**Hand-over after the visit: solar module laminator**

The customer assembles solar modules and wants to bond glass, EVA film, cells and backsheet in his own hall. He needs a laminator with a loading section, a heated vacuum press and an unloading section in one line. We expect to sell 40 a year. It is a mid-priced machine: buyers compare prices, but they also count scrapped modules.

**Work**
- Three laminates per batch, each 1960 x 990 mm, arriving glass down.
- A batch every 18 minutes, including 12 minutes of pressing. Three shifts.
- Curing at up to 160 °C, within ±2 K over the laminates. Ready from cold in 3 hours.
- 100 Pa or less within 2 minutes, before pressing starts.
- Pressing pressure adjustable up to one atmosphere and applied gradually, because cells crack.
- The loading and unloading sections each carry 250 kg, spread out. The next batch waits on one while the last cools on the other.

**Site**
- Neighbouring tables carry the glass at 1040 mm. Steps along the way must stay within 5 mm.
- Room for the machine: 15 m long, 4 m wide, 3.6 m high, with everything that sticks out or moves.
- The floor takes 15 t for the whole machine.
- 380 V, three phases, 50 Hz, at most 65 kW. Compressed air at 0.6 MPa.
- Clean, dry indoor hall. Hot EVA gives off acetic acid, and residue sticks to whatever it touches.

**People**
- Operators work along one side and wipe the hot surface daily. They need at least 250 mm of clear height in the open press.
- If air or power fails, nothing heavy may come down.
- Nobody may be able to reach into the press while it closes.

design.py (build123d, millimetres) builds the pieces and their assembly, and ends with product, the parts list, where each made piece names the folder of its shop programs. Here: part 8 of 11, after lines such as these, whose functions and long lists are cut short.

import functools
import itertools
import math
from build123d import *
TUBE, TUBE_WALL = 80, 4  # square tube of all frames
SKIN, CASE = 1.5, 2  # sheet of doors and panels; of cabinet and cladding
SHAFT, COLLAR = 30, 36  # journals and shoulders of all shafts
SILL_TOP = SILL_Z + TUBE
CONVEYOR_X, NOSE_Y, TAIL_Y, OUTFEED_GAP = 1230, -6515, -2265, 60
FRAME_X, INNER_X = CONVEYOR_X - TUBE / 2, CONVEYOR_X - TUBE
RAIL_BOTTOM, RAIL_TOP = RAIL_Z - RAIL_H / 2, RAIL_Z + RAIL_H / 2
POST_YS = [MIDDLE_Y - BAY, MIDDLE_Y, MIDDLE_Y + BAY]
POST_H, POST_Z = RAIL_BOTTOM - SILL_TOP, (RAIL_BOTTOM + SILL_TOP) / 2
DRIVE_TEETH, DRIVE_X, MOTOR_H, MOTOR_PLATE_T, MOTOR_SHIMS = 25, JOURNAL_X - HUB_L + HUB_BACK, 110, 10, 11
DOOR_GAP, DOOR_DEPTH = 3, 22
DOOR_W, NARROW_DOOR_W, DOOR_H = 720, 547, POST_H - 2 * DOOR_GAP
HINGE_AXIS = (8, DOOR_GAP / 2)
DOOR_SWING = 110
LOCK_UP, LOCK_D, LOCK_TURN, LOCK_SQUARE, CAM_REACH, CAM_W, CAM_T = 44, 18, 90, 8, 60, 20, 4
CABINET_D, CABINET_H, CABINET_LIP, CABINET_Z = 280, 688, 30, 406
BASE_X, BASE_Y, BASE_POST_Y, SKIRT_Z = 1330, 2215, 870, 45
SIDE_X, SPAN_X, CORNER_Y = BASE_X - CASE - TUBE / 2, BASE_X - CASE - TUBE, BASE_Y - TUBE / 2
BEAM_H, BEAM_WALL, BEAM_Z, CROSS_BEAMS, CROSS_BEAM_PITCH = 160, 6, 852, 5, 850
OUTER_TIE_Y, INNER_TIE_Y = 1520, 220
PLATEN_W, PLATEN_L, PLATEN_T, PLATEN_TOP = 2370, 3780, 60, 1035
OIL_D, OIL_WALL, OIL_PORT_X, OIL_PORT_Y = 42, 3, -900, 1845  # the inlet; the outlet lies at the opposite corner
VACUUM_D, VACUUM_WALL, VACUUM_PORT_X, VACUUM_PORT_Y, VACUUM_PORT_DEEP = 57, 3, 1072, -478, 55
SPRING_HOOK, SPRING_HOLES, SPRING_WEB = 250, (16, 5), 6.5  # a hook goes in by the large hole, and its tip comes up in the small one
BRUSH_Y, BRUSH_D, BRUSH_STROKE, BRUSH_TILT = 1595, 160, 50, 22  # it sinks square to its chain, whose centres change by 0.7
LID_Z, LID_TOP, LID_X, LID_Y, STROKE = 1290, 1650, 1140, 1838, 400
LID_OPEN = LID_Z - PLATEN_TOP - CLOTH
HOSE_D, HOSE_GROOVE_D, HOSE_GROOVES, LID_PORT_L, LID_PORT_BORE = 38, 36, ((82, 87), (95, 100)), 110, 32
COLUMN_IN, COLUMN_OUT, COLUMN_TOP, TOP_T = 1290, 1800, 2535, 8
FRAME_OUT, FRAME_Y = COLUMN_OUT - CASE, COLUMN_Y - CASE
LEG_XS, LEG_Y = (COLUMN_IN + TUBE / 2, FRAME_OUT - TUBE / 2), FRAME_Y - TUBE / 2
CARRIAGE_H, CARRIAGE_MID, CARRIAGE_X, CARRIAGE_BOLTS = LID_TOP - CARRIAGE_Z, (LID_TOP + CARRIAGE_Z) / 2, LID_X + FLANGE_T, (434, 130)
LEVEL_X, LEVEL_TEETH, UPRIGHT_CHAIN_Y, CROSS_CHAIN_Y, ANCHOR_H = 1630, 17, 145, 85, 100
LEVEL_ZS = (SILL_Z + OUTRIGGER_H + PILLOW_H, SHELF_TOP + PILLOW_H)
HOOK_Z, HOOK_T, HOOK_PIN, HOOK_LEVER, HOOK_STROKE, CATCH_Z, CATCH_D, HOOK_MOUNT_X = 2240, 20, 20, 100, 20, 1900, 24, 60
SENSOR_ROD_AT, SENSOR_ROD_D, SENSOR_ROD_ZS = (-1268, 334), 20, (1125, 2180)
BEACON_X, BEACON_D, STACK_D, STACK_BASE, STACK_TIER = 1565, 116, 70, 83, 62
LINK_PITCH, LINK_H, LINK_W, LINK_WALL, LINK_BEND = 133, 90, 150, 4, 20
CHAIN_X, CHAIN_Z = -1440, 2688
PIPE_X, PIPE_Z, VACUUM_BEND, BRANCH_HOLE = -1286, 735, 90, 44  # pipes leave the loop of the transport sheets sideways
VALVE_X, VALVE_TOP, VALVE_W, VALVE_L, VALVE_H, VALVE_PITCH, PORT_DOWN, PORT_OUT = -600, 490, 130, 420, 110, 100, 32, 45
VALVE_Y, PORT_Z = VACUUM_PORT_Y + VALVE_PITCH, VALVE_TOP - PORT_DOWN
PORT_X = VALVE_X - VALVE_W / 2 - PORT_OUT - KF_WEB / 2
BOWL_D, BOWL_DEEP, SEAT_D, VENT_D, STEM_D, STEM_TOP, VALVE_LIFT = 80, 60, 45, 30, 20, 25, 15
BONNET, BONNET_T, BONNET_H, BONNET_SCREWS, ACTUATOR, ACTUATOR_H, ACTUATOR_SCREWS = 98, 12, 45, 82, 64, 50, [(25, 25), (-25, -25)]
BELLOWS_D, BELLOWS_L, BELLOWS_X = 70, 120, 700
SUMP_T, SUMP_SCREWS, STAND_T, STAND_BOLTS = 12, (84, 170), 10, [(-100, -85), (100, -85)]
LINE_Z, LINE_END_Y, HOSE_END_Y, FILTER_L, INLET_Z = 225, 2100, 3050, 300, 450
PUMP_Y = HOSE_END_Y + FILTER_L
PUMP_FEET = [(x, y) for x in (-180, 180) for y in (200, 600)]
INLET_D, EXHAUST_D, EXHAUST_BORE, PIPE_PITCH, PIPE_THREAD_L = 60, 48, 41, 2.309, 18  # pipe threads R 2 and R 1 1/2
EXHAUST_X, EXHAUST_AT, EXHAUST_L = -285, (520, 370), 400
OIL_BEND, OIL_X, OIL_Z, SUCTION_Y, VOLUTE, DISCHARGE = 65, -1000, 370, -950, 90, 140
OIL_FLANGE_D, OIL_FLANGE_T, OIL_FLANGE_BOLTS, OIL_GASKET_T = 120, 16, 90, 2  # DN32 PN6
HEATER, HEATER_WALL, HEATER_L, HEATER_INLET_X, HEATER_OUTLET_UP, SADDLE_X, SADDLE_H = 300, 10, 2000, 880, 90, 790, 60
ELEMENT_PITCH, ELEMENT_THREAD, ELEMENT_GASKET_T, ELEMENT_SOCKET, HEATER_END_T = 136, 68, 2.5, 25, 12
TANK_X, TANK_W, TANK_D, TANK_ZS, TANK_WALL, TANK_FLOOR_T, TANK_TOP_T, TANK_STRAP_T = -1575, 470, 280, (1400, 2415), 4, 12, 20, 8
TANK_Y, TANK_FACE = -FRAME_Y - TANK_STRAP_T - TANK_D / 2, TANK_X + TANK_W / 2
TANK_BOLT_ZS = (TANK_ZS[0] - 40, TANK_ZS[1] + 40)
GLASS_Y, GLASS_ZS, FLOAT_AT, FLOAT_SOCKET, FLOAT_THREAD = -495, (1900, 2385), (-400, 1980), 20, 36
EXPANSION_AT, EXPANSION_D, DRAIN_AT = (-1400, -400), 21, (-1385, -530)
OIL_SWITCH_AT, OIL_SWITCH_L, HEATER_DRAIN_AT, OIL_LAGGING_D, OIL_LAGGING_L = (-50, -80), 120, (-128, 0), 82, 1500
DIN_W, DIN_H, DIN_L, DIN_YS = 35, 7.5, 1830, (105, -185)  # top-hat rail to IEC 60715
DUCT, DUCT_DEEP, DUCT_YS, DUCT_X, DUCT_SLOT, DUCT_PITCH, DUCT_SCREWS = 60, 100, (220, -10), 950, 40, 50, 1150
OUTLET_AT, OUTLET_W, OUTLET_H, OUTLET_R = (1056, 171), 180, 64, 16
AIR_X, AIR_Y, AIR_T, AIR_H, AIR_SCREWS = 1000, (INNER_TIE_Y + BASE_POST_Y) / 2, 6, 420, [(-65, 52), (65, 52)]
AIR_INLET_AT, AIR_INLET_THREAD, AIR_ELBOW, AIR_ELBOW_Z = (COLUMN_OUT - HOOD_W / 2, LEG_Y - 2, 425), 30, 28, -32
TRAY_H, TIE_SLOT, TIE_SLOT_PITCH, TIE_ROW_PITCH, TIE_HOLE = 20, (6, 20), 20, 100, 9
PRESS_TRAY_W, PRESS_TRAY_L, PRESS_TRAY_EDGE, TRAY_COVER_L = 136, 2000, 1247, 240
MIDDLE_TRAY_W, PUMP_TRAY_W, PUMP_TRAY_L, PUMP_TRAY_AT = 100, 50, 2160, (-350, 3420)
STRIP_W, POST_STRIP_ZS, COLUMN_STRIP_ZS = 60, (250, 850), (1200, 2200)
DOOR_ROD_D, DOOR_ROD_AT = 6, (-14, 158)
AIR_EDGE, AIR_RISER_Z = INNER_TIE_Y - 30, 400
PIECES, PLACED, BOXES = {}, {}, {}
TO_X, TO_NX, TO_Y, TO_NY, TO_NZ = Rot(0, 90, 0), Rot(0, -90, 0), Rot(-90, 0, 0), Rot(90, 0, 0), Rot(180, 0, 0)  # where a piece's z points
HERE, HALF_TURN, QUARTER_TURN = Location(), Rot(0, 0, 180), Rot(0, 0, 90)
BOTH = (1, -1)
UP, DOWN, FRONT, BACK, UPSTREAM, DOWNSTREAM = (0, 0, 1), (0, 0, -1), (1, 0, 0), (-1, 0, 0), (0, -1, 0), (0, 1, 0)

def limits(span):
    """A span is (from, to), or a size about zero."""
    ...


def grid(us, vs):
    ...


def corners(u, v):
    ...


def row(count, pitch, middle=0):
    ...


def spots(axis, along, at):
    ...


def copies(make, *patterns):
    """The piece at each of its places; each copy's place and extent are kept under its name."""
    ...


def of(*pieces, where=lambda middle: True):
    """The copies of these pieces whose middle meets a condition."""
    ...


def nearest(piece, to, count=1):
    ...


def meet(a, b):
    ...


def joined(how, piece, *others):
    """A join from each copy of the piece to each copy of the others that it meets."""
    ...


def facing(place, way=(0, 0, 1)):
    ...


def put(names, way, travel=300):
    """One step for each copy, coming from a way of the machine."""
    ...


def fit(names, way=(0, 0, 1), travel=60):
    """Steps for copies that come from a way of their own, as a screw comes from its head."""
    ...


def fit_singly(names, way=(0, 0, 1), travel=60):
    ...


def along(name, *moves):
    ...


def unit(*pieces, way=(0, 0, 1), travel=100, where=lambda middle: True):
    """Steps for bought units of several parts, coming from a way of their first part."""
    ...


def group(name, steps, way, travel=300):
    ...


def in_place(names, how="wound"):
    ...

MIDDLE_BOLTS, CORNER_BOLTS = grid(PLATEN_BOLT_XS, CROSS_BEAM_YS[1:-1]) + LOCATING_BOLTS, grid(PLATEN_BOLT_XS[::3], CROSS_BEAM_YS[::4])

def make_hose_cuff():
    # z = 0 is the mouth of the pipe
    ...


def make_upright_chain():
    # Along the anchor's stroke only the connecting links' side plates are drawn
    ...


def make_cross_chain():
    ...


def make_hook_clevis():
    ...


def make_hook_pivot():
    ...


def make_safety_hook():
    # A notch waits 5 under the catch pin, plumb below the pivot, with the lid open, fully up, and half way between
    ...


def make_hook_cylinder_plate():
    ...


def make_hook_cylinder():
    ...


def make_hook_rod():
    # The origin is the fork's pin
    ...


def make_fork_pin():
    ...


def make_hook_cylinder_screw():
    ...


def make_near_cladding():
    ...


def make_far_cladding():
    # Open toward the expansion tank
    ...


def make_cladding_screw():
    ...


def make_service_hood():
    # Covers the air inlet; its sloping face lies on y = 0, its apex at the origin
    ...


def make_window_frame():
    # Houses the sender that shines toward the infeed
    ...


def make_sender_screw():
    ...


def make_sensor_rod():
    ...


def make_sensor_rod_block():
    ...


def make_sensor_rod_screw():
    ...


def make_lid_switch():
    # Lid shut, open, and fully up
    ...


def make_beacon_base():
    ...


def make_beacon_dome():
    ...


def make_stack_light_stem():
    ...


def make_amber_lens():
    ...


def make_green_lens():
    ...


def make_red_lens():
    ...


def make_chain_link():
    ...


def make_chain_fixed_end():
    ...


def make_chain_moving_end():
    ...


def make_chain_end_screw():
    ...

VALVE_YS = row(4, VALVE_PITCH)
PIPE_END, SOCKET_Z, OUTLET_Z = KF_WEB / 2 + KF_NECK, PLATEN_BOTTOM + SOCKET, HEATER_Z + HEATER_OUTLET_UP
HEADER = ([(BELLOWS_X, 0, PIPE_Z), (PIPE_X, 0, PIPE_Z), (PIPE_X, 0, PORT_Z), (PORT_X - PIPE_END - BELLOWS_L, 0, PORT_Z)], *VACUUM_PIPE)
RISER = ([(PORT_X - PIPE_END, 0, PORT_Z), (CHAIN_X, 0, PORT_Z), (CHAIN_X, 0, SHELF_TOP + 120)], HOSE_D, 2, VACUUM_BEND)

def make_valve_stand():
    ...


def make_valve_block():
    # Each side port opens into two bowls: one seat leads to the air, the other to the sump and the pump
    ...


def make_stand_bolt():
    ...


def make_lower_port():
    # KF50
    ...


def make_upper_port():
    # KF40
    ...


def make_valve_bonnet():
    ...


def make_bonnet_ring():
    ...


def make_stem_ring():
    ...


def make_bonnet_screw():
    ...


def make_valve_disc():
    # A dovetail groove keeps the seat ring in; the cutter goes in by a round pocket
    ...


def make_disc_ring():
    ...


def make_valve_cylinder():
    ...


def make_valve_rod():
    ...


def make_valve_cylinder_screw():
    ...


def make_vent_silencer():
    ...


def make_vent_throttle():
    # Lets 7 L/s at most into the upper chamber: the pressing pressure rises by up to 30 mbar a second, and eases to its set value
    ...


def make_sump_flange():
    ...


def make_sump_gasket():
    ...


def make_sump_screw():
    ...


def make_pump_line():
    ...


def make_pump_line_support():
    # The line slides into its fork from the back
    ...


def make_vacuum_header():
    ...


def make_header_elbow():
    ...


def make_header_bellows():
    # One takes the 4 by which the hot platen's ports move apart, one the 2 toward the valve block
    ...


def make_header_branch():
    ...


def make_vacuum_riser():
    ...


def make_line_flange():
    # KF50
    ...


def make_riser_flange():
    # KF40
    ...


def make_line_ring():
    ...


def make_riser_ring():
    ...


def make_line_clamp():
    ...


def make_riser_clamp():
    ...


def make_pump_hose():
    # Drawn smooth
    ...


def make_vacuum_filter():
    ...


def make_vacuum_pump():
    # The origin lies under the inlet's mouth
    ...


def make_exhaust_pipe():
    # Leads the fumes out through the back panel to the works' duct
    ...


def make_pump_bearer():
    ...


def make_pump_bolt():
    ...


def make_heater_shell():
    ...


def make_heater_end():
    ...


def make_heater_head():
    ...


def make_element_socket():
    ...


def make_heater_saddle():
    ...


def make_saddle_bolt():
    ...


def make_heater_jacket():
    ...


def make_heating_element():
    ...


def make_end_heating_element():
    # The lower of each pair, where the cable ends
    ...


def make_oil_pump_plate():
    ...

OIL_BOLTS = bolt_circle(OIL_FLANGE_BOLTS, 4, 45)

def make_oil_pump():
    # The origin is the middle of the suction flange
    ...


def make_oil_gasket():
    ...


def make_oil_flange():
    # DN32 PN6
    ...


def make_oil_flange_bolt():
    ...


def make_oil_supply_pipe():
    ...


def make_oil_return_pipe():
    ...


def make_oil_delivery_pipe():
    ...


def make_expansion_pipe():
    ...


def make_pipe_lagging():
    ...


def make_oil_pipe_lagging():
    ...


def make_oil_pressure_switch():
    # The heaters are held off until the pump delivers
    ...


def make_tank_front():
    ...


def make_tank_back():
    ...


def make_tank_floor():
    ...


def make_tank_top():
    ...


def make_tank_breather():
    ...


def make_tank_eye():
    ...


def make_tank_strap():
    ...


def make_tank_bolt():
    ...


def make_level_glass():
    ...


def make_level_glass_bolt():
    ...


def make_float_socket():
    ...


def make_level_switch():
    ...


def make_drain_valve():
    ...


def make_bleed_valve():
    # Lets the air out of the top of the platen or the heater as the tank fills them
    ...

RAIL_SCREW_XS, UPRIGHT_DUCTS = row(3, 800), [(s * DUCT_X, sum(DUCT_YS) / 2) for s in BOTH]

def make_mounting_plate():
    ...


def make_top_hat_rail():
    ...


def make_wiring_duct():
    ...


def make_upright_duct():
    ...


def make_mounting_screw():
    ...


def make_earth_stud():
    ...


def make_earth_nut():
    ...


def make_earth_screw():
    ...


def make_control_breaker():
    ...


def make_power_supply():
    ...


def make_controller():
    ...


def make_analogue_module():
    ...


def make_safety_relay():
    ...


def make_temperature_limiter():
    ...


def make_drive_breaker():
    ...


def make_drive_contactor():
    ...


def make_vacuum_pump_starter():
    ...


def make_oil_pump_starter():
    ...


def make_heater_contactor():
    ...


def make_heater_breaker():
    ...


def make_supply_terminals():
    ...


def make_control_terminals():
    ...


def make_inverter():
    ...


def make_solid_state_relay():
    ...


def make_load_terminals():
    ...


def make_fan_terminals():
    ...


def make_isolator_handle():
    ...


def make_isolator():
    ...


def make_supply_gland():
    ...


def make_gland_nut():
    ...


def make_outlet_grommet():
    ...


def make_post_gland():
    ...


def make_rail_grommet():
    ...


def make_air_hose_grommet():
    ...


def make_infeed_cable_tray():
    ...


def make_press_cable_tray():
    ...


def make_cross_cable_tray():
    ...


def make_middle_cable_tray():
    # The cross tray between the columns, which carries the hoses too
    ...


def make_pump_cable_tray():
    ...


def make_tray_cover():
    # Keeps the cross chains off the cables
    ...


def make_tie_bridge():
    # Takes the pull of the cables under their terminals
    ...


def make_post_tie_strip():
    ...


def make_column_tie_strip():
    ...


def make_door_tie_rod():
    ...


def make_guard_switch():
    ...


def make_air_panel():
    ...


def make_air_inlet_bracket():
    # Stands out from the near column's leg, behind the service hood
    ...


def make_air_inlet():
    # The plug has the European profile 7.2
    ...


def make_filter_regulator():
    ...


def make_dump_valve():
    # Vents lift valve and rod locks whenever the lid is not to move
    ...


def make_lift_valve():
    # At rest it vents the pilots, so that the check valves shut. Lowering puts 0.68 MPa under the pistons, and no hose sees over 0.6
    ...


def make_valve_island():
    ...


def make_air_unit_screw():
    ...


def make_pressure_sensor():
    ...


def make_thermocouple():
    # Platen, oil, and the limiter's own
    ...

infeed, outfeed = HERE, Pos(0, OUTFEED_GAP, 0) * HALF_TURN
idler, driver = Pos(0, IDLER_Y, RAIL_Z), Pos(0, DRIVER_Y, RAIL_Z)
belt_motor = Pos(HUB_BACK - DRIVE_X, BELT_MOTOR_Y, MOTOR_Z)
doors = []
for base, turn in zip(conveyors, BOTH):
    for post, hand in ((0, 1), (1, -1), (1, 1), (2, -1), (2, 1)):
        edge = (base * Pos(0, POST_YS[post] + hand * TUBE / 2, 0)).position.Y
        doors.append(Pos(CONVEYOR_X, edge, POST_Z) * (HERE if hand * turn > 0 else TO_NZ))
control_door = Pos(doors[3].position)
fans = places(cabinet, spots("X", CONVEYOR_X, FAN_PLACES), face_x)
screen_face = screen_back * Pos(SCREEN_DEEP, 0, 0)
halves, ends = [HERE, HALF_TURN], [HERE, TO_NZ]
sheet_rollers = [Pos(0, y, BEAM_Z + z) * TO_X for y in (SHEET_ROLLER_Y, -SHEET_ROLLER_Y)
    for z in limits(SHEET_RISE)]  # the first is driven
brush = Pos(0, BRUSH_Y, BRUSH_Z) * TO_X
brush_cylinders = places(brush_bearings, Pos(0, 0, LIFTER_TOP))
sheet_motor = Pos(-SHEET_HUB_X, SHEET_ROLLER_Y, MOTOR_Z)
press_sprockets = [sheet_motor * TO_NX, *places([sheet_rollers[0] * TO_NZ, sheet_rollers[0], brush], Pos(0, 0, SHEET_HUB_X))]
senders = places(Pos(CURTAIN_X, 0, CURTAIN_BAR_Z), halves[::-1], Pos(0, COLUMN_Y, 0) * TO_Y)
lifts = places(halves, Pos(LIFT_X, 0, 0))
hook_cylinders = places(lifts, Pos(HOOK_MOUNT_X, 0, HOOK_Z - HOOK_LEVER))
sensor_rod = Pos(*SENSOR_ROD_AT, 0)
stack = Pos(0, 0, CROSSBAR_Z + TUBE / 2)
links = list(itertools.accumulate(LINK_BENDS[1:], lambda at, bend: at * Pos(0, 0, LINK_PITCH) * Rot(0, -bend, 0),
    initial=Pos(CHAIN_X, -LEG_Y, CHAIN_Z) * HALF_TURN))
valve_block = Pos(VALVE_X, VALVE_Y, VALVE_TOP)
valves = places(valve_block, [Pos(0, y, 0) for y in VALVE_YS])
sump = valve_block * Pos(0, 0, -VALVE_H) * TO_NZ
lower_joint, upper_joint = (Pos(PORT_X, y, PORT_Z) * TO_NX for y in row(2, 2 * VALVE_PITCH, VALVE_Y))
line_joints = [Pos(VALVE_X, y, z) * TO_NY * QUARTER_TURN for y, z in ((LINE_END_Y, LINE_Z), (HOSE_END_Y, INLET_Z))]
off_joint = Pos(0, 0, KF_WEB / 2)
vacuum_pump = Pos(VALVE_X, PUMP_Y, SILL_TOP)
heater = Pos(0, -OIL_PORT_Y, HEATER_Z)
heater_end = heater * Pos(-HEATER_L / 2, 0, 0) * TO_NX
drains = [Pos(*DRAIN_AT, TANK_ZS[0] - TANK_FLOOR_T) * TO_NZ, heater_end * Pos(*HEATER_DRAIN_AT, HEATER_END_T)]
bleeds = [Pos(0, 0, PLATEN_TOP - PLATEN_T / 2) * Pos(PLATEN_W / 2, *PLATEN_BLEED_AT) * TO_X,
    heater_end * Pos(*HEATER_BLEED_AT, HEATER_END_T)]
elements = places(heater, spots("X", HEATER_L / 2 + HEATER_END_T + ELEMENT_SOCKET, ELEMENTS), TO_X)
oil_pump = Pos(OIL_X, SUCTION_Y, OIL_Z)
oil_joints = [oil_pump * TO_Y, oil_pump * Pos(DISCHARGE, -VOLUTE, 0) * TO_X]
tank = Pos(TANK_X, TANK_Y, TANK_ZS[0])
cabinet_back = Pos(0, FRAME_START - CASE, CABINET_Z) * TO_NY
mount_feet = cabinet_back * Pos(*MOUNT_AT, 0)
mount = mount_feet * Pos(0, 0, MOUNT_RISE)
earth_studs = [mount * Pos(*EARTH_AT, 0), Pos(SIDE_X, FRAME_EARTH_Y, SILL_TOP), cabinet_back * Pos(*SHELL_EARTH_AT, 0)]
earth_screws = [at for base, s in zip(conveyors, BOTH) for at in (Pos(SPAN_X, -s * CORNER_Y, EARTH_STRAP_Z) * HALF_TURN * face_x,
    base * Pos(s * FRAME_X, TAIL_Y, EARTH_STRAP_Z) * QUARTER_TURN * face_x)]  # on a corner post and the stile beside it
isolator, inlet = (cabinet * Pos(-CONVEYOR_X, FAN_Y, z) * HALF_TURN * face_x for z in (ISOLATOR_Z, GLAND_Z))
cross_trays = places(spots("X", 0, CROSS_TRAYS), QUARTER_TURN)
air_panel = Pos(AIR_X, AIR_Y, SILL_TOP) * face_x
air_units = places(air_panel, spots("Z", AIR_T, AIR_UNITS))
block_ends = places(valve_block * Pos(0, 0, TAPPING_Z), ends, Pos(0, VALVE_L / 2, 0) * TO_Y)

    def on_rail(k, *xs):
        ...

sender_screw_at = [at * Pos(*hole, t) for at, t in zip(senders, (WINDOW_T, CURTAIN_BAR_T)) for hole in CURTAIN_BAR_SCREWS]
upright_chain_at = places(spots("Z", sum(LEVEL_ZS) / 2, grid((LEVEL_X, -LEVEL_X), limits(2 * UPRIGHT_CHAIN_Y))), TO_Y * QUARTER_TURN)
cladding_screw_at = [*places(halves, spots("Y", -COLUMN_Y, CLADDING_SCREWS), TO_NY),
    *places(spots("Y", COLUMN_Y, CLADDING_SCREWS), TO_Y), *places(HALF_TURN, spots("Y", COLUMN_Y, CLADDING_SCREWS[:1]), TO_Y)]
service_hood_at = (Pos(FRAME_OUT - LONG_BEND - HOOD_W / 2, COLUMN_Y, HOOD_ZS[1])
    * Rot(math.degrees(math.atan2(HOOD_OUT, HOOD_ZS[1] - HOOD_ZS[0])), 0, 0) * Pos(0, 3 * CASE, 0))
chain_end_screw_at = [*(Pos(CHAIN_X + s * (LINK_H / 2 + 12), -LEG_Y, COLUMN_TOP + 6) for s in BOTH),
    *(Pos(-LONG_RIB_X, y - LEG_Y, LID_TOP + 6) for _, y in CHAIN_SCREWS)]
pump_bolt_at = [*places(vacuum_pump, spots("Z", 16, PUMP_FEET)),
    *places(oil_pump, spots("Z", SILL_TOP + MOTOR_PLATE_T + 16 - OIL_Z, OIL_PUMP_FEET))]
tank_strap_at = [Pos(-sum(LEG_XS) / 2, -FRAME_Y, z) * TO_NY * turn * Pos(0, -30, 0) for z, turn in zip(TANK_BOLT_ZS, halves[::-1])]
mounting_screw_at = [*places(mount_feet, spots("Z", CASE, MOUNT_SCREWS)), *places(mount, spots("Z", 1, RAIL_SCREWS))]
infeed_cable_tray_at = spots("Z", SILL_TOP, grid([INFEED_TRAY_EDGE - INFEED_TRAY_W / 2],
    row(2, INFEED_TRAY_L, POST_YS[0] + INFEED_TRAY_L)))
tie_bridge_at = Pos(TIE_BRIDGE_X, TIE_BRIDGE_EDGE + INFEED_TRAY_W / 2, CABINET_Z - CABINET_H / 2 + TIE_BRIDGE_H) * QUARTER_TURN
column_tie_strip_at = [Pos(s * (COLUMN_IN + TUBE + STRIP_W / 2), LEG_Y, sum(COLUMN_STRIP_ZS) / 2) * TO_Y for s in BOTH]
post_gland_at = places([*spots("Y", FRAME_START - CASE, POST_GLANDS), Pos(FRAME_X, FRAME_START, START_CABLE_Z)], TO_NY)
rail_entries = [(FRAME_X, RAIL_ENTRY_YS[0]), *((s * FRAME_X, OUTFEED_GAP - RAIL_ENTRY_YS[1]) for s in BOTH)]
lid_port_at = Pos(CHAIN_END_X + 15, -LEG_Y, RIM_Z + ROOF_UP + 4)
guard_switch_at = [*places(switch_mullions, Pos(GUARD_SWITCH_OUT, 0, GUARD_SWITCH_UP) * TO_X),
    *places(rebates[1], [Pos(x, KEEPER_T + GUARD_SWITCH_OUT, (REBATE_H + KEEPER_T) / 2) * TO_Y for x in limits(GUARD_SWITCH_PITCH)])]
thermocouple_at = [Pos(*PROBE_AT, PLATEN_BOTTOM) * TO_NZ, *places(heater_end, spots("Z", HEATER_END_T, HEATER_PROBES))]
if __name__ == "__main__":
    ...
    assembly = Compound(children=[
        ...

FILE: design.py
        *copies(make_upright_chain, upright_chain_at),  # Upright chain
        *copies(make_cross_chain, [Pos(0, y, LEVEL_ZS[0]) * TO_Y for y in limits(2 * CROSS_CHAIN_Y)]),  # Cross chain
        *copies(make_hook_clevis, lifts, Pos(0, 0, HOOK_Z)),  # Hook clevis
        *copies(make_hook_pivot, lifts, Pos(0, 0, HOOK_Z) * TO_Y),  # Hook pivot
        *copies(make_safety_hook, lifts, Pos(0, 0, HOOK_Z)),  # Safety hook
        *copies(make_hook_cylinder_plate, hook_cylinders),  # Hook cylinder plate
        *copies(make_hook_cylinder, hook_cylinders, Pos(10, 0, 0)),  # Hook cylinder
        *copies(make_hook_rod, lifts, Pos(0, 0, HOOK_Z - HOOK_LEVER)),  # Hook rod
        *copies(make_fork_pin, lifts, Pos(0, -17.5, HOOK_Z - HOOK_LEVER) * TO_Y),  # Fork pin
        *copies(make_hook_cylinder_screw, hook_cylinders, spots("X", 0, [(17, 17), (-17, -17)]), TO_NX),  # Hook cylinder screw
        *copies(make_near_cladding, Pos(COLUMN_OUT, 0, 0)),  # Near cladding
        *copies(make_far_cladding, HALF_TURN * Pos(COLUMN_OUT, 0, 0)),  # Far cladding
        *copies(make_cladding_screw, cladding_screw_at),  # Cladding screw
        *copies(make_service_hood, service_hood_at),  # Service hood
        *copies(make_window_frame, senders[0]),  # Window frame
        *copies(make_sender_screw, sender_screw_at),  # Sender screw
        *copies(make_sensor_rod, sensor_rod * Pos(0, 0, SENSOR_ROD_ZS[0] - 15)),  # Sensor rod
        *copies(make_sensor_rod_block, sensor_rod, [Pos(0, 0, z) for z in SENSOR_ROD_ZS]),  # Sensor rod block
        *copies(make_sensor_rod_screw, [Pos(SENSOR_ROD_AT[0], LEG_Y, z) * TO_X for z in SENSOR_ROD_ZS]),  # Sensor rod screw
        *copies(make_lid_switch, sensor_rod, [Pos(0, 0, CARRIAGE_MID + lift) for lift in (-LID_OPEN, 0, STROKE - LID_OPEN)]),  # Lid switch
        *copies(make_beacon_base, Pos(BEACON_X, 0, COLUMN_TOP)),  # Beacon base
        *copies(make_beacon_dome, Pos(BEACON_X, 0, COLUMN_TOP + 80)),  # Beacon dome
        *copies(make_stack_light_stem, stack),  # Stack light stem
        *copies(make_amber_lens, stack * Pos(0, 0, STACK_BASE)),  # Amber lens
        *copies(make_green_lens, stack * Pos(0, 0, STACK_BASE + STACK_TIER)),  # Green lens
        *copies(make_red_lens, stack * Pos(0, 0, STACK_BASE + 2 * STACK_TIER)),  # Red lens
        *copies(make_chain_link, links),  # Chain link
        *copies(make_chain_fixed_end, Pos(CHAIN_X, -LEG_Y, COLUMN_TOP) * HALF_TURN),  # Chain fixed end
        *copies(make_chain_moving_end, links[-1] * Pos(0, 0, LINK_PITCH)),  # Chain moving end
        *copies(make_chain_end_screw, chain_end_screw_at),  # Chain end screw
        *copies(make_valve_stand, Pos(VALVE_X + VALVE_W / 2, VALVE_Y, SILL_TOP)),  # Valve stand
        *copies(make_valve_block, valve_block),  # Valve block
        *copies(make_stand_bolt, valve_block, spots("X", VALVE_W / 2 + STAND_T, STAND_BOLTS), TO_X),  # Stand bolt
        *copies(make_lower_port, lower_joint * TO_NZ * off_joint),  # Lower port
        *copies(make_upper_port, upper_joint * TO_NZ * off_joint),  # Upper port
        *copies(make_valve_bonnet, valves),  # Valve bonnet
        *copies(make_bonnet_ring, valves, Pos(0, 0, 1.15)),  # Bonnet ring
        *copies(make_stem_ring, valves, Pos(0, 0, 8.4)),  # Stem ring
        *copies(make_bonnet_screw, valves, spots("Z", BONNET_T, corners(BONNET_SCREWS, BONNET_SCREWS))),  # Bonnet screw
        *copies(make_valve_disc, valves, Pos(0, 0, -BOWL_DEEP)),  # Valve disc
        *copies(make_disc_ring, valves, Pos(0, 0, 2 - BOWL_DEEP)),  # Disc ring
        *copies(make_valve_cylinder, valves, Pos(0, 0, BONNET_H)),  # Valve cylinder
        *copies(make_valve_rod, valves, Pos(0, 0, STEM_TOP)),  # Valve rod
        *copies(make_valve_cylinder_screw, valves, spots("Z", BONNET_H + ACTUATOR_H, ACTUATOR_SCREWS)),  # Valve cylinder screw
        *copies(make_vent_silencer, sump * Pos(0, VALVE_YS[-1], 0)),  # Vent silencer
        *copies(make_vent_throttle, sump * Pos(0, VALVE_YS[0], 0)),  # Vent throttle
        *copies(make_sump_flange, sump * Pos(0, 0, 2)),  # Sump flange
        *copies(make_sump_gasket, sump),  # Sump gasket
        *copies(make_sump_screw, sump, spots("Z", SUMP_T + 2, corners(*SUMP_SCREWS))),  # Sump screw
        *copies(make_pump_line, valve_block * Pos(0, 0, -VALVE_H - 5)),  # Pump line
        *copies(make_vacuum_header, Pos(BELLOWS_X, VACUUM_PORT_Y, PIPE_Z)),  # Vacuum header
        *copies(make_header_elbow, Pos(VACUUM_PORT_X, VACUUM_PORT_Y, SOCKET_Z)),  # Header elbow
        *copies(make_header_bellows, [Pos(x, VACUUM_PORT_Y, z) * TO_X for x, _, z in HEADER[0][::3]]),  # Header bellows
        *copies(make_header_branch, Pos(-VACUUM_PORT_X, VACUUM_PORT_Y, PIPE_Z)),  # Header branch
        *copies(make_vacuum_riser, Pos(PORT_X - PIPE_END, -LEG_Y, PORT_Z)),  # Vacuum riser
        *copies(make_hose_cuff, [Pos(CHAIN_X, -LEG_Y, RISER[0][-1][2]), lid_port_at * Pos(0, 0, LID_PORT_L)]),  # Hose cuff
        *copies(make_line_flange, [lower_joint, line_joints[0]], off_joint),  # Line flange
        *copies(make_riser_flange, upper_joint * off_joint),  # Riser flange
        *copies(make_line_ring, [lower_joint, *line_joints]),  # Line ring
        *copies(make_riser_ring, upper_joint),  # Riser ring
        *copies(make_line_clamp, [lower_joint, *line_joints], halves),  # Line clamp
        *copies(make_riser_clamp, upper_joint, halves),  # Riser clamp
        *copies(make_pump_line_support, Pos(VALVE_X, BASE_POST_Y, SILL_TOP)),  # Pump line support
        *copies(make_pump_hose, Pos(VALVE_X, LINE_END_Y + PIPE_END, LINE_Z)),  # Pump hose
        *copies(make_vacuum_filter, Pos(VALVE_X, PUMP_Y - FILTER_L / 2, INLET_Z) * TO_Y),  # Vacuum filter
        *copies(make_vacuum_pump, vacuum_pump),  # Vacuum pump
        *copies(make_exhaust_pipe, vacuum_pump * Pos(EXHAUST_X + PIPE_THREAD_L, *EXHAUST_AT) * TO_NX),  # Exhaust pipe
        *copies(make_pump_bearer, vacuum_pump, [Pos(x, 0, -TUBE / 2) for x, _ in PUMP_FEET[::2]]),  # Pump bearer
        *copies(make_pump_bolt, pump_bolt_at),  # Pump bolt
        *copies(make_heater_shell, heater),  # Heater shell
        *copies(make_heater_end, heater_end),  # Heater end
        *copies(make_heater_head, heater * Pos(HEATER_L / 2, 0, 0) * TO_X),  # Heater head
        *copies(make_element_socket, elements, Pos(0, 0, -ELEMENT_SOCKET)),  # Element socket
        *copies(make_heater_saddle, [Pos(s * SADDLE_X, -OIL_PORT_Y, SILL_TOP + SADDLE_H / 2) for s in BOTH]),  # Heater saddle
        *copies(make_saddle_bolt, spots("Z", SILL_TOP + TUBE_WALL, grid(limits(2 * SADDLE_X), (-CORNER_Y, -OUTER_TIE_Y)))),  # Saddle bolt
        *copies(make_heater_jacket, heater),  # Heater jacket
        *copies(make_heating_element, elements[1::2], Pos(0, 0, ELEMENT_GASKET_T)),  # Heating element
        *copies(make_end_heating_element, elements[::2], Pos(0, 0, ELEMENT_GASKET_T)),  # End heating element
        *copies(make_oil_pump_plate, Pos(OIL_X, SUCTION_Y, SILL_TOP)),  # Oil pump plate
        *copies(make_oil_pump, oil_pump),  # Oil pump
        *copies(make_oil_gasket, oil_joints),  # Oil gasket
        *copies(make_oil_flange, oil_joints, Pos(0, 0, OIL_GASKET_T)),  # Oil flange
        *copies(make_oil_flange_bolt, oil_joints, spots("Z", OIL_GASKET_T + OIL_FLANGE_T, OIL_BOLTS)),  # Oil flange bolt
        *copies(make_oil_supply_pipe, Pos(OIL_PORT_X, -OIL_PORT_Y, SOCKET_Z)),  # Oil supply pipe
        *copies(make_oil_return_pipe, Pos(-OIL_PORT_X, OIL_PORT_Y, SOCKET_Z)),  # Oil return pipe
        *copies(make_oil_delivery_pipe, oil_pump * Pos(DISCHARGE + 6, -VOLUTE, 0)),  # Oil delivery pipe
        *copies(make_expansion_pipe, Pos(*EXPANSION_AT, TANK_ZS[0] - TANK_FLOOR_T)),  # Expansion pipe
        *copies(make_pipe_lagging, Pos(*EXPANSION_AT, TANK_ZS[0] - 470)),  # Pipe lagging
        *copies(make_oil_pipe_lagging, [Pos(OIL_X, 200, OIL_Z) * TO_Y, oil_joints[1] * Pos(0, 0, 120)]),  # Oil pipe lagging
        *copies(make_oil_pressure_switch, heater_end * Pos(*OIL_SWITCH_AT, HEATER_END_T)),  # Oil pressure switch
        *copies(make_tank_front, tank * HALF_TURN),  # Tank front
        *copies(make_tank_back, tank),  # Tank back
        *copies(make_tank_floor, tank * Pos(0, 0, -TANK_FLOOR_T)),  # Tank floor
        *copies(make_tank_top, Pos(TANK_X, TANK_Y, TANK_ZS[1])),  # Tank top
        *copies(make_tank_breather, Pos(TANK_X + 120, TANK_Y, TANK_ZS[1] + TANK_TOP_T)),  # Tank breather
        *copies(make_tank_eye, Pos(TANK_X - 160, TANK_Y, TANK_ZS[1] + TANK_TOP_T)),  # Tank eye
        *copies(make_tank_strap, tank_strap_at),  # Tank strap
        *copies(make_tank_bolt, spots("Y", -FRAME_Y - TANK_STRAP_T, grid([-x for x in LEG_XS], TANK_BOLT_ZS)), TO_NY),  # Tank bolt
        *copies(make_level_glass, Pos(TANK_FACE, GLASS_Y, GLASS_ZS[0])),  # Level glass
        *copies(make_level_glass_bolt, [Pos(TANK_FACE + 40, GLASS_Y, z) * TO_X for z in GLASS_ZS]),  # Level glass bolt
        *copies(make_float_socket, Pos(TANK_FACE, *FLOAT_AT) * TO_X),  # Float socket
        *copies(make_level_switch, Pos(TANK_FACE + FLOAT_SOCKET, *FLOAT_AT) * TO_X),  # Level switch
        *copies(make_drain_valve, drains),  # Drain valve
        *copies(make_bleed_valve, bleeds),  # Bleed valve
        *copies(make_mounting_plate, mount_feet),  # Mounting plate
        *copies(make_top_hat_rail, mount, [Pos(0, y, 0) for y in DIN_YS]),  # Top hat rail
        *copies(make_wiring_duct, mount, [Pos(0, y, 0) for y in DUCT_YS]),  # Wiring duct
        *copies(make_upright_duct, mount, spots("Z", 0, UPRIGHT_DUCTS), QUARTER_TURN),  # Upright duct
        *copies(make_mounting_screw, mounting_screw_at),  # Mounting screw
        *copies(make_earth_stud, earth_studs),  # Earth stud
        *copies(make_earth_nut, earth_studs, Pos(0, 0, 2)),  # Earth nut
        *copies(make_earth_screw, earth_screws),  # Earth screw
        *copies(make_control_breaker, on_rail(0, 0, 50)),  # Control breaker
        *copies(make_power_supply, on_rail(0, 150)),  # Power supply
        *copies(make_controller, on_rail(0, 550)),  # Controller
        *copies(make_analogue_module, on_rail(0, 660)),  # Analogue module
        *copies(make_safety_relay, on_rail(0, 365)),  # Safety relay
        *copies(make_temperature_limiter, on_rail(0, 250)),  # Temperature limiter
        *copies(make_drive_breaker, on_rail(0, -200)),  # Drive breaker
        *copies(make_drive_contactor, on_rail(0, -100, -50)),  # Drive contactor
        *copies(make_vacuum_pump_starter, on_rail(0, -400)),  # Vacuum pump starter
        *copies(make_oil_pump_starter, on_rail(0, -300)),  # Oil pump starter
        *copies(make_heater_contactor, on_rail(0, -865)),  # Heater contactor
        *copies(make_heater_breaker, on_rail(0, -760, -690)),  # Heater breaker
        *copies(make_supply_terminals, on_rail(1, -800)),  # Supply terminals
        *copies(make_control_terminals, on_rail(1, 575)),  # Control terminals
        *copies(make_inverter, on_rail(1, *row(3, 100, -100))),  # Inverter
        *copies(make_solid_state_relay, on_rail(1, -600, -450)),  # Solid state relay
        *copies(make_load_terminals, on_rail(1, -300)),  # Load terminals
        *copies(make_fan_terminals, on_rail(0, 850)),  # Fan terminals
        *copies(make_isolator_handle, isolator),  # Isolator handle
        *copies(make_isolator, isolator * Pos(0, 0, -CASE)),  # Isolator
        *copies(make_supply_gland, inlet),  # Supply gland
        *copies(make_gland_nut, inlet * Pos(0, 0, -CASE - 7)),  # Gland nut
        *copies(make_outlet_grommet, cabinet_back * Pos(OUTLET_AT[0], OUTLET_AT[1] - CABINET_Z, 0)),  # Outlet grommet
        *copies(make_infeed_cable_tray, infeed_cable_tray_at),  # Infeed cable tray
        *copies(make_press_cable_tray, spots("Z", SILL_TOP,
            grid([PRESS_TRAY_EDGE - PRESS_TRAY_W / 2], limits(PRESS_TRAY_L)))),  # Press cable tray
        *copies(make_cross_cable_tray, cross_trays[:2] + cross_trays[3:]),  # Cross cable tray
        *copies(make_middle_cable_tray, cross_trays[2]),  # Middle cable tray
        *copies(make_pump_cable_tray, Pos(*PUMP_TRAY_AT, SILL_TOP)),  # Pump cable tray
        *copies(make_tray_cover, Pos(PRESS_TRAY_EDGE - PRESS_TRAY_W / 2, 0, SILL_TOP + TRAY_H)),  # Tray cover
        *copies(make_tie_bridge, tie_bridge_at),  # Tie bridge
        *copies(make_post_tie_strip, Pos(INNER_X - STRIP_W / 2, POST_YS[2], sum(POST_STRIP_ZS) / 2) * TO_NY),  # Post tie strip
        *copies(make_column_tie_strip, column_tie_strip_at),  # Column tie strip
        *copies(make_door_tie_rod, control_door, spots("Y", -DOOR_GAP - SKIN, [DOOR_ROD_AT]), TO_NY),  # Door tie rod
        *copies(make_post_gland, post_gland_at),  # Post gland
        *copies(make_rail_grommet, spots("Z", RAIL_BOTTOM, rail_entries)),  # Rail grommet
        *copies(make_guard_switch, guard_switch_at),  # Guard switch
        *copies(make_air_panel, air_panel),  # Air panel
        *copies(make_air_inlet_bracket, Pos(AIR_INLET_AT) * TO_Y),  # Air inlet bracket
        *copies(make_air_inlet, Pos(AIR_INLET_AT) * TO_Y),  # Air inlet
        *copies(make_air_hose_grommet, Pos(BASE_X - CASE, AIR_EDGE, AIR_INLET_AT[2]) * TO_NX),  # Air hose grommet
        *copies(make_filter_regulator, air_units[0]),  # Filter regulator
        *copies(make_dump_valve, air_units[2]),  # Dump valve
        *copies(make_lift_valve, air_units[3]),  # Lift valve
        *copies(make_valve_island, air_units[1]),  # Valve island
        *copies(make_air_unit_screw, air_units, spots("Z", 4, AIR_SCREWS)),  # Air unit screw
        *copies(make_pressure_sensor, block_ends),  # Pressure sensor
        *copies(make_thermocouple, thermocouple_at),  # Thermocouple
    ])

    bodies, joins, joints, stops, loops, couples, drives = {"frame": []}, [], [], [], [], [], []
    stages = {}


    def axis_of(name, kind, members, at, way, on="frame", **more):
        """A body and the joint that carries it, under one name."""
        bodies[name] = members
        joints.append({"name": name, "type": kind, "on": on, "moves": name, "at": list(at), "axis": list(way), **more})

    # Feet and conveyors
    RAILS, POSTS = ("Screen rail", "Switch rail", "Curtain rail", "Plain rail"), ("Door post", "Back post", "Switch post")
    joins += [
        *joined("weld", "Gap cover", "Stile"),
        *joined("weld", "Sill", "Foot plate", "Stile", "Conveyor tie", "End tie", *POSTS, "Door mullion"),
        *joined("weld", "Switch mullion", "Stile"),
        *(j for post in POSTS for j in joined("weld", post, "Conveyor tie", "End tie", *RAILS)),
        *(j for side in RAILS for j in joined("weld", side, "Rail cap", "Switch cap", "Stile", "Takeup lug", "Door mullion")),
        *joined("weld", "Skid post", "Conveyor tie", "End tie", "Return skid"),
        *joined("weld", "Belt motor plate", "Conveyor tie"),
        *joined("weld", "Bed bearer", "Slider deck", "Deck end pan"), *joined("weld", "Bed stringer", "Bed bearer", "Deck end pan"),
        *joined("weld", "Belt roller disc", "Belt roller tube", "Idler shaft", "Driver shaft"),
        *joined("press", "Bearing inner ring", "Idler shaft", "Driver shaft"),
        *joined("press", "Bearing outer ring", "Takeup block", "Driver block"),
    ]


    def with_hub(wheel, keyed=True):
        """A sprocket with its set screw and key."""
        return [wheel, *nearest("Hub screw", wheel), *(nearest("Shaft key", wheel) if keyed else [])]


    def hub_steps(wheel, keyed=True, way=(0, 0, 1), travel=150):
        _, set_screw, *key = with_hub(wheel, keyed)
        return [*fit(key, (1, 0, 0), 20), *fit([wheel], way, travel), *fit([set_screw], travel=20)]


    def gearmotor(name, place):
        """Enters a gearmotor's axis and drive; gives its sprocket and the steps that fit it."""
        (case,), (shaft,), (wheel,) = (nearest(piece, place.position) for piece in ("Gearmotor case", "Gearmotor shaft", "Drive sprocket"))
        axis_of(name, "hinge", [shaft, *with_hub(wheel)], place.position, BACK)
        drives.append({"joint": name, "by": [case, shaft], "rated": 170, "peak": 300, "speed": 168, "brake": False})
        return wheel, [*put(nearest("Motor shims", case), UP, 100), *group(name, [{"put": [case, shaft]}, *hub_steps(wheel)], UP, 100),
            *fit(nearest("Gearmotor bolt", case, 4))]


    for name, base, on_it in (("infeed", infeed, lambda c: c.Y < TAIL_Y), ("outfeed", outfeed, lambda c: c.Y > -TAIL_Y)):
        part = functools.partial(of, where=on_it)
        outward, inward, belt = facing(base, UPSTREAM), facing(base, DOWNSTREAM), f"{name.capitalize()} belt"
        motor_wheel, motor_steps = gearmotor(f"{name} motor", base * belt_motor)
        (roller_wheel,) = nearest("Drive sprocket", (base * driver * Pos(-DRIVE_X, 0, 0)).position)

        tubes, roller_steps = {}, []
        for role, at, shaft, *holders in (("idler", idler, "Idler shaft", "Takeup block"),
            ("roller", driver, "Driver shaft", "Driver block", "Floating driver block")):
            middle = (base * at).position
            (tubes[role],), discs = nearest("Belt roller tube", middle), nearest("Belt roller disc", middle, 2)
            driven = role == "roller"
            axis_of(f"{name} {role}", "hinge", [tubes[role], *discs, *part(shaft), *nearest("Bearing inner ring", middle, 2),
                *(with_hub(roller_wheel) if driven else [])], middle, BACK)
            roller_steps += group(f"{name} {role}", [
                *put(part(shaft), UP), *fit(discs, DOWN, 100), *fit([tubes[role]], travel=2400),
                *(hub_steps(roller_wheel) if driven else []),
                *unit("Bearing inner ring", "Bearing outer ring", where=lambda c: abs(c.Y - middle.Y) < 1),
                *fit(part(*holders), (1, 0, 0))], inward if driven else UP)
        couples += [
            {"follows": f"{name} roller", "drive": f"{name} motor", "between": [roller_wheel, motor_wheel],
                "belt": part("Belt drive chain")[0]},
            {"follows": f"{name} idler", "drive": f"{name} roller", "between": [tubes["idler"], tubes["roller"]], "belt": part(belt)[0]},
        ]
        ties = part("End tie", "Conveyor tie")
        low_ties = [c for c in ties if BOXES[c].center().Z < POST_Z]
        stages[name] = group(name, [
            *put([part("Sill")[0], *low_ties, part("Sill")[1], *part("Belt motor plate", *POSTS), *(c for c in ties if c not in low_ties)],
                UP, 900),
            *put(part("Infeed cable tray", "Pump cable tray", "Post tie strip"), UP, 30),
            *put(part("Skid post", "Return skid", *RAILS, "Takeup lug"), UP), *put(part("Stile", "Gap cover"), inward),
            *put(part("Rail cap", "Switch cap"), outward), *put(part("Door mullion", "Switch mullion"), FRONT, 100),
            *fit(part("Foot plate"), DOWN), *fit(part("Foot"), DOWN, 80), *motor_steps, *roller_steps,
            *(along(c, facing(PLACED[c], (0, 0, 80)), facing(base, (0, -60, 0)), (0, 0, 400)) for c in part("Block bolt")),
            *fit(part("Takeup stud", "Takeup nut", "Photocell", "Reflector"), travel=100),
            *put(part("Takeup guide"), outward, 400),
            *group(f"{name} bed", put(part("Slider deck", "Bed bearer", "Deck end pan", "Bed stringer"), DOWN), UP),
            *(along(c, facing(PLACED[c], (0, 0, 40)), (0, 0, -150)) for c in part("Bed shoulder screw")),
            *fit(part("Bed bolt", "Takeup guide screw", "Rail plate", "Rail plate screw", "Earth screw"), travel=100),
            *in_place(part("Belt drive chain", belt))], outward, 600)

    # Doors, end cabinet and controls
    DOORS, REBATES = ("Door", "Control door", "Narrow door"), ("Lower rebate", "Upper rebate")
    joins += [
        *joined("snap", "Recessed grip", "Cabinet panel", *DOORS),
        *joined("weld", "Hinge door leaf", *DOORS), *joined("weld", "Hinge frame leaf", *POSTS),
        *(j for angle in REBATES for j in joined("weld", angle, "Cabinet shell", "Cabinet fan wall", "Cabinet vent wall")),
        *joined("weld", "Cabinet shell", "Cabinet fan wall", "Cabinet vent wall"),
        *joined("glue", "Gauge dial", "Gauge case"), *joined("press", "Gauge pointer", "Gauge case"),
        *joined("weld", "Arm beam", "Arm foot", "Arm upright"), *joined("weld", "Arm upright", "Screen plate"),
    ]


    def on_control_door(c):
        return c.X > INNER_X and c.Z < RAIL_BOTTOM and 0 < control_door.position.Y - c.Y < DOOR_W


    def locked(name, leaf, kind, members, at, way, **more):
        """Enters a door or panel that opens once its locks are turned; gives the steps that fit them through its slots."""
        pulls = [c for c in of("Recessed grip") if meet(c, leaf)]
        cams = {f"{name} lock {k}": nearest("Lock cam", pull)[0] for k, pull in enumerate(pulls, 1)}
        cam, keeper = next((a, b) for a in cams.values() for b in of("Door mullion", "Switch mullion", *REBATES) if meet(a, b))
        axis_of(name, kind, [leaf, *pulls, *members], at, way, holds_by=[cam, keeper], after=dict.fromkeys(cams, LOCK_TURN), **more)
        stops.append({"joint": name, "at": 0, "between": [leaf, keeper]})
        steps = []
        for (lock, cam), pull in zip(cams.items(), pulls):
            pivot, axis = PLACED[cam].position, Vector(facing(PLACED[cam], DOWNSTREAM)).cross(Vector(facing(PLACED[pull], DOWN)))
            axis_of(lock, "hinge", [cam], pivot, axis, on=name, range=[0, LOCK_TURN], holds_by=[pull, cam])
            steps.append({**fit([cam], FRONT)[0], "turn": {"at": list(pivot), "axis": list(axis), "angle": LOCK_TURN}})
        return steps + fit(pulls, FRONT)

    door_controls = of("Stop button", "Double button", "Selector switch", "Contact block", "Gauge case", "Gauge dial", "Gauge pointer",
        "Gauge ring nut", "Door tie rod", where=on_control_door)
    stages["doors"] = []
    for k, at in enumerate(doors):
        name = f"{('infeed', 'outfeed')[k // 5]} door {k % 5 + 1}"
        (leaf,) = min((nearest(piece, (at * Pos(0, 300, 0)).position) for piece in DOORS),
            key=lambda c: (BOXES[c[0]].center() - (at * Pos(0, 300, 0)).position).length)
        moving = nearest("Hinge door leaf", at.position, 2)
        controls = door_controls if leaf == "Control door-1" else []
        lock_steps = locked(name, leaf, "hinge", moving + controls, (at * Pos(*HINGE_AXIS, 0)).position, facing(at, DOWN),
            range=[0, DOOR_SWING])
        fitting = [
            *unit("Gauge case", "Gauge dial", "Gauge pointer"),
            *fit(of("Double button", "Stop button", "Selector switch", where=on_control_door)),
            *fit(of("Contact block", "Gauge ring nut", where=on_control_door), DOWN)] if controls else []
        hanging = [{"put": [c, *nearest("Hinge frame leaf", c)], "from": FRONT, "travel": 40} for c in moving]
        welded = group("control door", put([leaf, "Door tie rod-1"], BACK), FRONT) if controls else put([leaf], FRONT)
        stages["doors"] += [*welded, *hanging, *lock_steps, *fitting]
    stages["doors"] += [*put(of("Back panel", "Pump back panel"), BACK), *fit(of("Back panel screw"))]
    stages["cabinet"] = [
        *group("cabinet", [
            *put(of("Cabinet shell"), UP), *fit(["Earth stud-3", "Earth nut-3"]), *put(of("Tie bridge", *REBATES), FRONT, 2600),
            *put(of("Cabinet fan wall"), FRONT), *put(of("Cabinet vent wall"), BACK),
            *unit("Fan frame", "Fan rotor", way=DOWN), *fit(of("Fan guard", "Fan screw"))], UPSTREAM, 700),
        *put(of("Outfeed end panel"), DOWNSTREAM, 700), *fit(of("End screw")[4:]),
        *(along(c, (0, -100, 0), (0, 0, math.copysign(60, CABINET_Z - PLACED[c].position.Z)), (0, -600, 0)) for c in of("End screw")[:4])]
    stages["controls"] = [
        *(step for k, cover in enumerate(of("Button box cover"), 1) for step in group(f"button box {k}", [
            *fit([cover, *(c for c in of("Start button", "Stop button") if meet(c, cover))]),
            *fit([*nearest("Contact block", cover), *nearest("Button box base", cover)], DOWN)], facing(PLACED[cover]), 100)),
        *fit(of("Button box screw"), travel=100),
        *group("screen arm", [*put(of("Arm foot", "Arm beam"), FRONT), *put(of("Arm upright", "Screen plate"), UP)], FRONT),
        *fit(of("Arm screw")),
        *fit(of("Screen housing"), BACK), *fit(of("Screen housing screw"), travel=120),
        *group("screen", [*fit(of("Screen bezel")), *unit("Touch screen", "Touch glass", way=FRONT), *fit(of("Touch screen screw"))],
            facing(screen_face, FRONT)), *fit(of("Bezel screw"))]
    for k, at in enumerate(fans, 1):
        axis_of(f"fan {k}", "hinge", [f"Fan rotor-{k}"], at.position, FRONT)
        drives.append({"joint": f"fan {k}", "by": [f"Fan frame-{k}", f"Fan rotor-{k}"], "rated": 0.02, "peak": 0.03, "speed": 15600,
            "brake": False})
    for k, panel in enumerate(of("Cabinet panel"), 1):
        lock_steps = locked(f"cabinet panel {k}", panel, "slide", [], PLACED[panel].position, UPSTREAM, range=[0, 400], loose=True)
        stages["doors"] += [*put([panel], UPSTREAM, 400), *lock_steps]

    # Press base, platen and transport
    SHEET_SHAFTS, SHEET_SPROCKETS = ("Sheet drive shaft", "Sheet idler shaft"), ("Sheet drive sprocket", "Sheet idler sprocket")
    BASE_BEAMS, BASE_POSTS = ("Front base beam", "Rear base beam"), ("Base post", "Scanner post")
    PLATEN_BEARERS, SEAM_BARS = ("Cross beam", "Platen beam"), ("Outer seam bar", "Heater seam bar", "Inner seam bar")
    CURTAIN_ARMS, CURTAIN_POSTS = ("Short curtain arm", "Long curtain arm"), ("Long curtain post", "Short curtain post")
    joins += [
        *joined("weld", "Base sill", "Corner post", *BASE_POSTS, "Base tie"),
        *(j for j in joined("weld", "Base sill", "Foot plate") if not any(meet(j[1], post) for post in of("Corner post"))),
        *joined("weld", "Corner post", "Foot plate", "Base tie", *BASE_BEAMS, *SEAM_BARS),
        *(j for post in BASE_POSTS for j in joined("weld", post, *BASE_BEAMS, "Platen beam", *SEAM_BARS)),
        *(j for beam in BASE_BEAMS for j in joined("weld", beam, *PLATEN_BEARERS, "Brush hanger", "Adjuster lug", "Home switch bracket")),
        *joined("weld", "Base tie", "Sheet motor plate", "Transfer plate"), *joined("rests", "Brush tray", "Base tie"),
        *joined("rests", "Platen lagging", *PLATEN_BEARERS), *joined("weld", "Chain rail", *PLATEN_BEARERS),
        *joined("weld", "Gallery strip", "Platen"), *joined("weld", "Sheet roller disc", "Sheet roller tube", *SHEET_SHAFTS),

        *joined("press", "Pillow insert", "Brush shaft", *SHEET_SHAFTS), *joined("press", "Brush roll", "Brush shaft"),
        *joined("weld", "Chain guard", "Slope cover"), *joined("weld", "Curtain foot", *CURTAIN_ARMS),
        *joined("weld", "Curtain post cap", *CURTAIN_POSTS),
        *(j for arm, post in zip(CURTAIN_ARMS, CURTAIN_POSTS) for j in joined("weld", arm, post)),
    ]


    def in_press(c):
        return abs(c.Y) < BASE_Y


    def on_line(place):
        """Whether a copy's middle lies on the z axis of a place."""
        return lambda c: (c - place.position).cross(Vector(facing(place))).length < SHAFT


    def pillow_steps(place):
        return [{"put": [c, *nearest("Pillow insert", c)], "from": list((PLACED[c].position - place.position).normalized()), "travel": 60}
            for c in of("Pillow housing", where=on_line(place))]


    motor_wheel, stages["sheet motor"] = gearmotor("sheet motor", sheet_motor)
    (shaft_wheel,), (brush_driver,), (brush_wheel,) = (nearest("Drive sprocket", at.position) for at in press_sprockets[1:])
    stages["transport"] = fit_singly(of("Adjuster screw"), travel=70)
    for k, at in enumerate(sheet_rollers, 1):
        part = functools.partial(of, where=on_line(at))
        axis_of(f"sheet roller {k}", "hinge", part("Sheet roller tube", "Sheet roller disc", *SHEET_SHAFTS, *SHEET_SPROCKETS,
            "Drive sprocket", "Hub screw", "Shaft key", "Pillow insert"), at.position, BACK)
        steps = [*put(part(*SHEET_SHAFTS), UP), *fit(part("Sheet roller disc"), DOWN, 300), *fit(part("Sheet roller tube"), travel=2600),
                 *(step for wheel in part(*SHEET_SPROCKETS) for step in hub_steps(wheel, k == 1, DOWN)),
                 *(step for wheel in part("Drive sprocket") for step in hub_steps(wheel)), *pillow_steps(at)]
        stages["transport"] += group(f"sheet roller {k}", steps, *((UP, 300) if at.position.Z > BEAM_Z else (DOWN, 120)))
        if k > 1:
            couples.append({"follows": f"sheet roller {k}", "drive": "sheet roller 1",
                "between": [part(*SHEET_SPROCKETS)[0], "Sheet drive sprocket-1"], "belt": "Transport chain-1"})
    brush_screws = nearest("Pillow screw", brush.position, 4)
    axis_of("brush lift", "slide", [*of("Brush slide"), *of("Pillow housing", where=on_line(brush)), *brush_screws], brush.position,
        facing(brush_cylinders[0]), range=[-BRUSH_STROKE, 0])
    stops += [{"joint": "brush lift", "at": at, "between": ["Brush slide-1", "Brush cylinder-1"]} for at in (-BRUSH_STROKE, 0)]
    drives.append({"joint": "brush lift", "by": ["Brush cylinder-1", "Brush slide-1"], "rated": 1500, "peak": 2000, "speed": 100,
        "brake": False})
    axis_of("brush", "hinge", of("Brush shaft", "Brush roll", "Drive sprocket", "Hub screw", "Shaft key", "Pillow insert",
        where=on_line(brush)), brush.position, BACK, on="brush lift")
    couples += [
        {"follows": "sheet roller 1", "drive": "sheet motor", "between": [shaft_wheel, motor_wheel], "belt": "Sheet drive chain-1"},
        {"follows": "brush", "drive": "sheet roller 1", "between": [brush_wheel, brush_driver], "belt": "Brush chain-1"},
    ]
    stages["brush"] = [
        {"group": "brush", "steps": [*fit(of("Brush shaft", "Brush roll"), travel=2600), *hub_steps(brush_wheel), *pillow_steps(brush)]},
        along("@brush", (0, 260, 0), (2700, 0, 0)),
        *({"put": [c, *nearest("Brush slide", c)], "path": [facing(PLACED[c], (0, 0, -200)), [0, -300, 0]]} for c in of("Brush cylinder")),
        *fit(of("Block bolt", where=in_press)),
        *(along(c, facing(PLACED[c], (0, 0, 40)), *([(0, -150, 0)] if PLACED[c].position.Y < BRUSH_Y else [(0, 0, 80), (0, 170, 0)]))
          for c in brush_screws)]
    stages["transport"] += [
        *fit_singly(of("Pillow screw", where=lambda c: abs(c.Y) > PLATEN_L / 2), travel=110),
        *(along(c, (0, s * 15, 0), (0, 0, -60), (0, s * 400, 0)) for c, s in zip(of("Pull bar"), BOTH)),
        *in_place(of("Transport chain", "Sheet drive chain", "Brush chain")), *in_place(of("Transport sheet"), "threaded"),
        *fit(of("Pull strip", "Pull bar screw"), travel=40),
        *(along(c, *(facing(PLACED[c], move) for move in ((0, -2.5, 0), ((SPRING_WEB + SPRING_HOLES[0]) / 2, 0, 0), (0, 10.5, 1),
            (0, 0, 40))), (0, 0, -200), (0, math.copysign(400, PLACED[c].position.Y), 0)) for c in of("Sheet spring")),
        *fit(of("Home switch"), DOWN, 300)]
    sills, ties = of("Base sill"), of("Base tie")
    stages["base"] = [
        *put([sills[0], *ties[2:8], sills[1], *of("Valve stand", "Corner post"), *ties[:2], *of("Sheet motor plate", *BASE_POSTS,
            *SEAM_BARS, "Press cable tray", "Tray cover", "Cross cable tray", "Middle cable tray")], UP, 1200),
        *(step for beam, bar in zip(BASE_BEAMS, of("Nut bar")) for step in group(beam.lower(), put([*of(beam), bar], UPSTREAM), UP, 1200)),
        *put([*of(*PLATEN_BEARERS, "Chain rail"), *ties[8:], *of("Transfer plate")], UP, 1200),
        *put(of("Brush hanger", "Adjuster lug", "Home switch bracket", "Foot plate", where=in_press), DOWN, 30)]
    stages["feet"] = fit(of("Foot", where=in_press), DOWN, 80)
    stages["platen"] = [
        *put(of("Insulating bar", "Platen lagging"), UP),
        *group("platen", [*put(of("Platen"), UP), *fit(of("Gallery strip"), DOWN)], UP),
        *(along(c, (0, 0, -330), (0, 200, 0), (0, 0, -90)) for c in of("Platen bolt")[:len(MIDDLE_BOLTS)]),
        *(along(c, (0, 0, -250), (0, math.copysign(100, PLACED[c].position.Y), 0)) for c in of("Platen bolt")[len(MIDDLE_BOLTS):])]

    stages["covers"] = [
        *fit(of("Outer low panel", "Middle low panel", "Inner low panel", "Outer high panel", "Curtain panel", "Inner high panel",
            "Rear panel"), FRONT, 600),
        *fit(of("Slope cover", "Right cheek", "Left cheek"), FRONT, 600), *fit(of("Chain guard"), BACK, 60),
        *fit(of("Cover screw"), travel=30)]
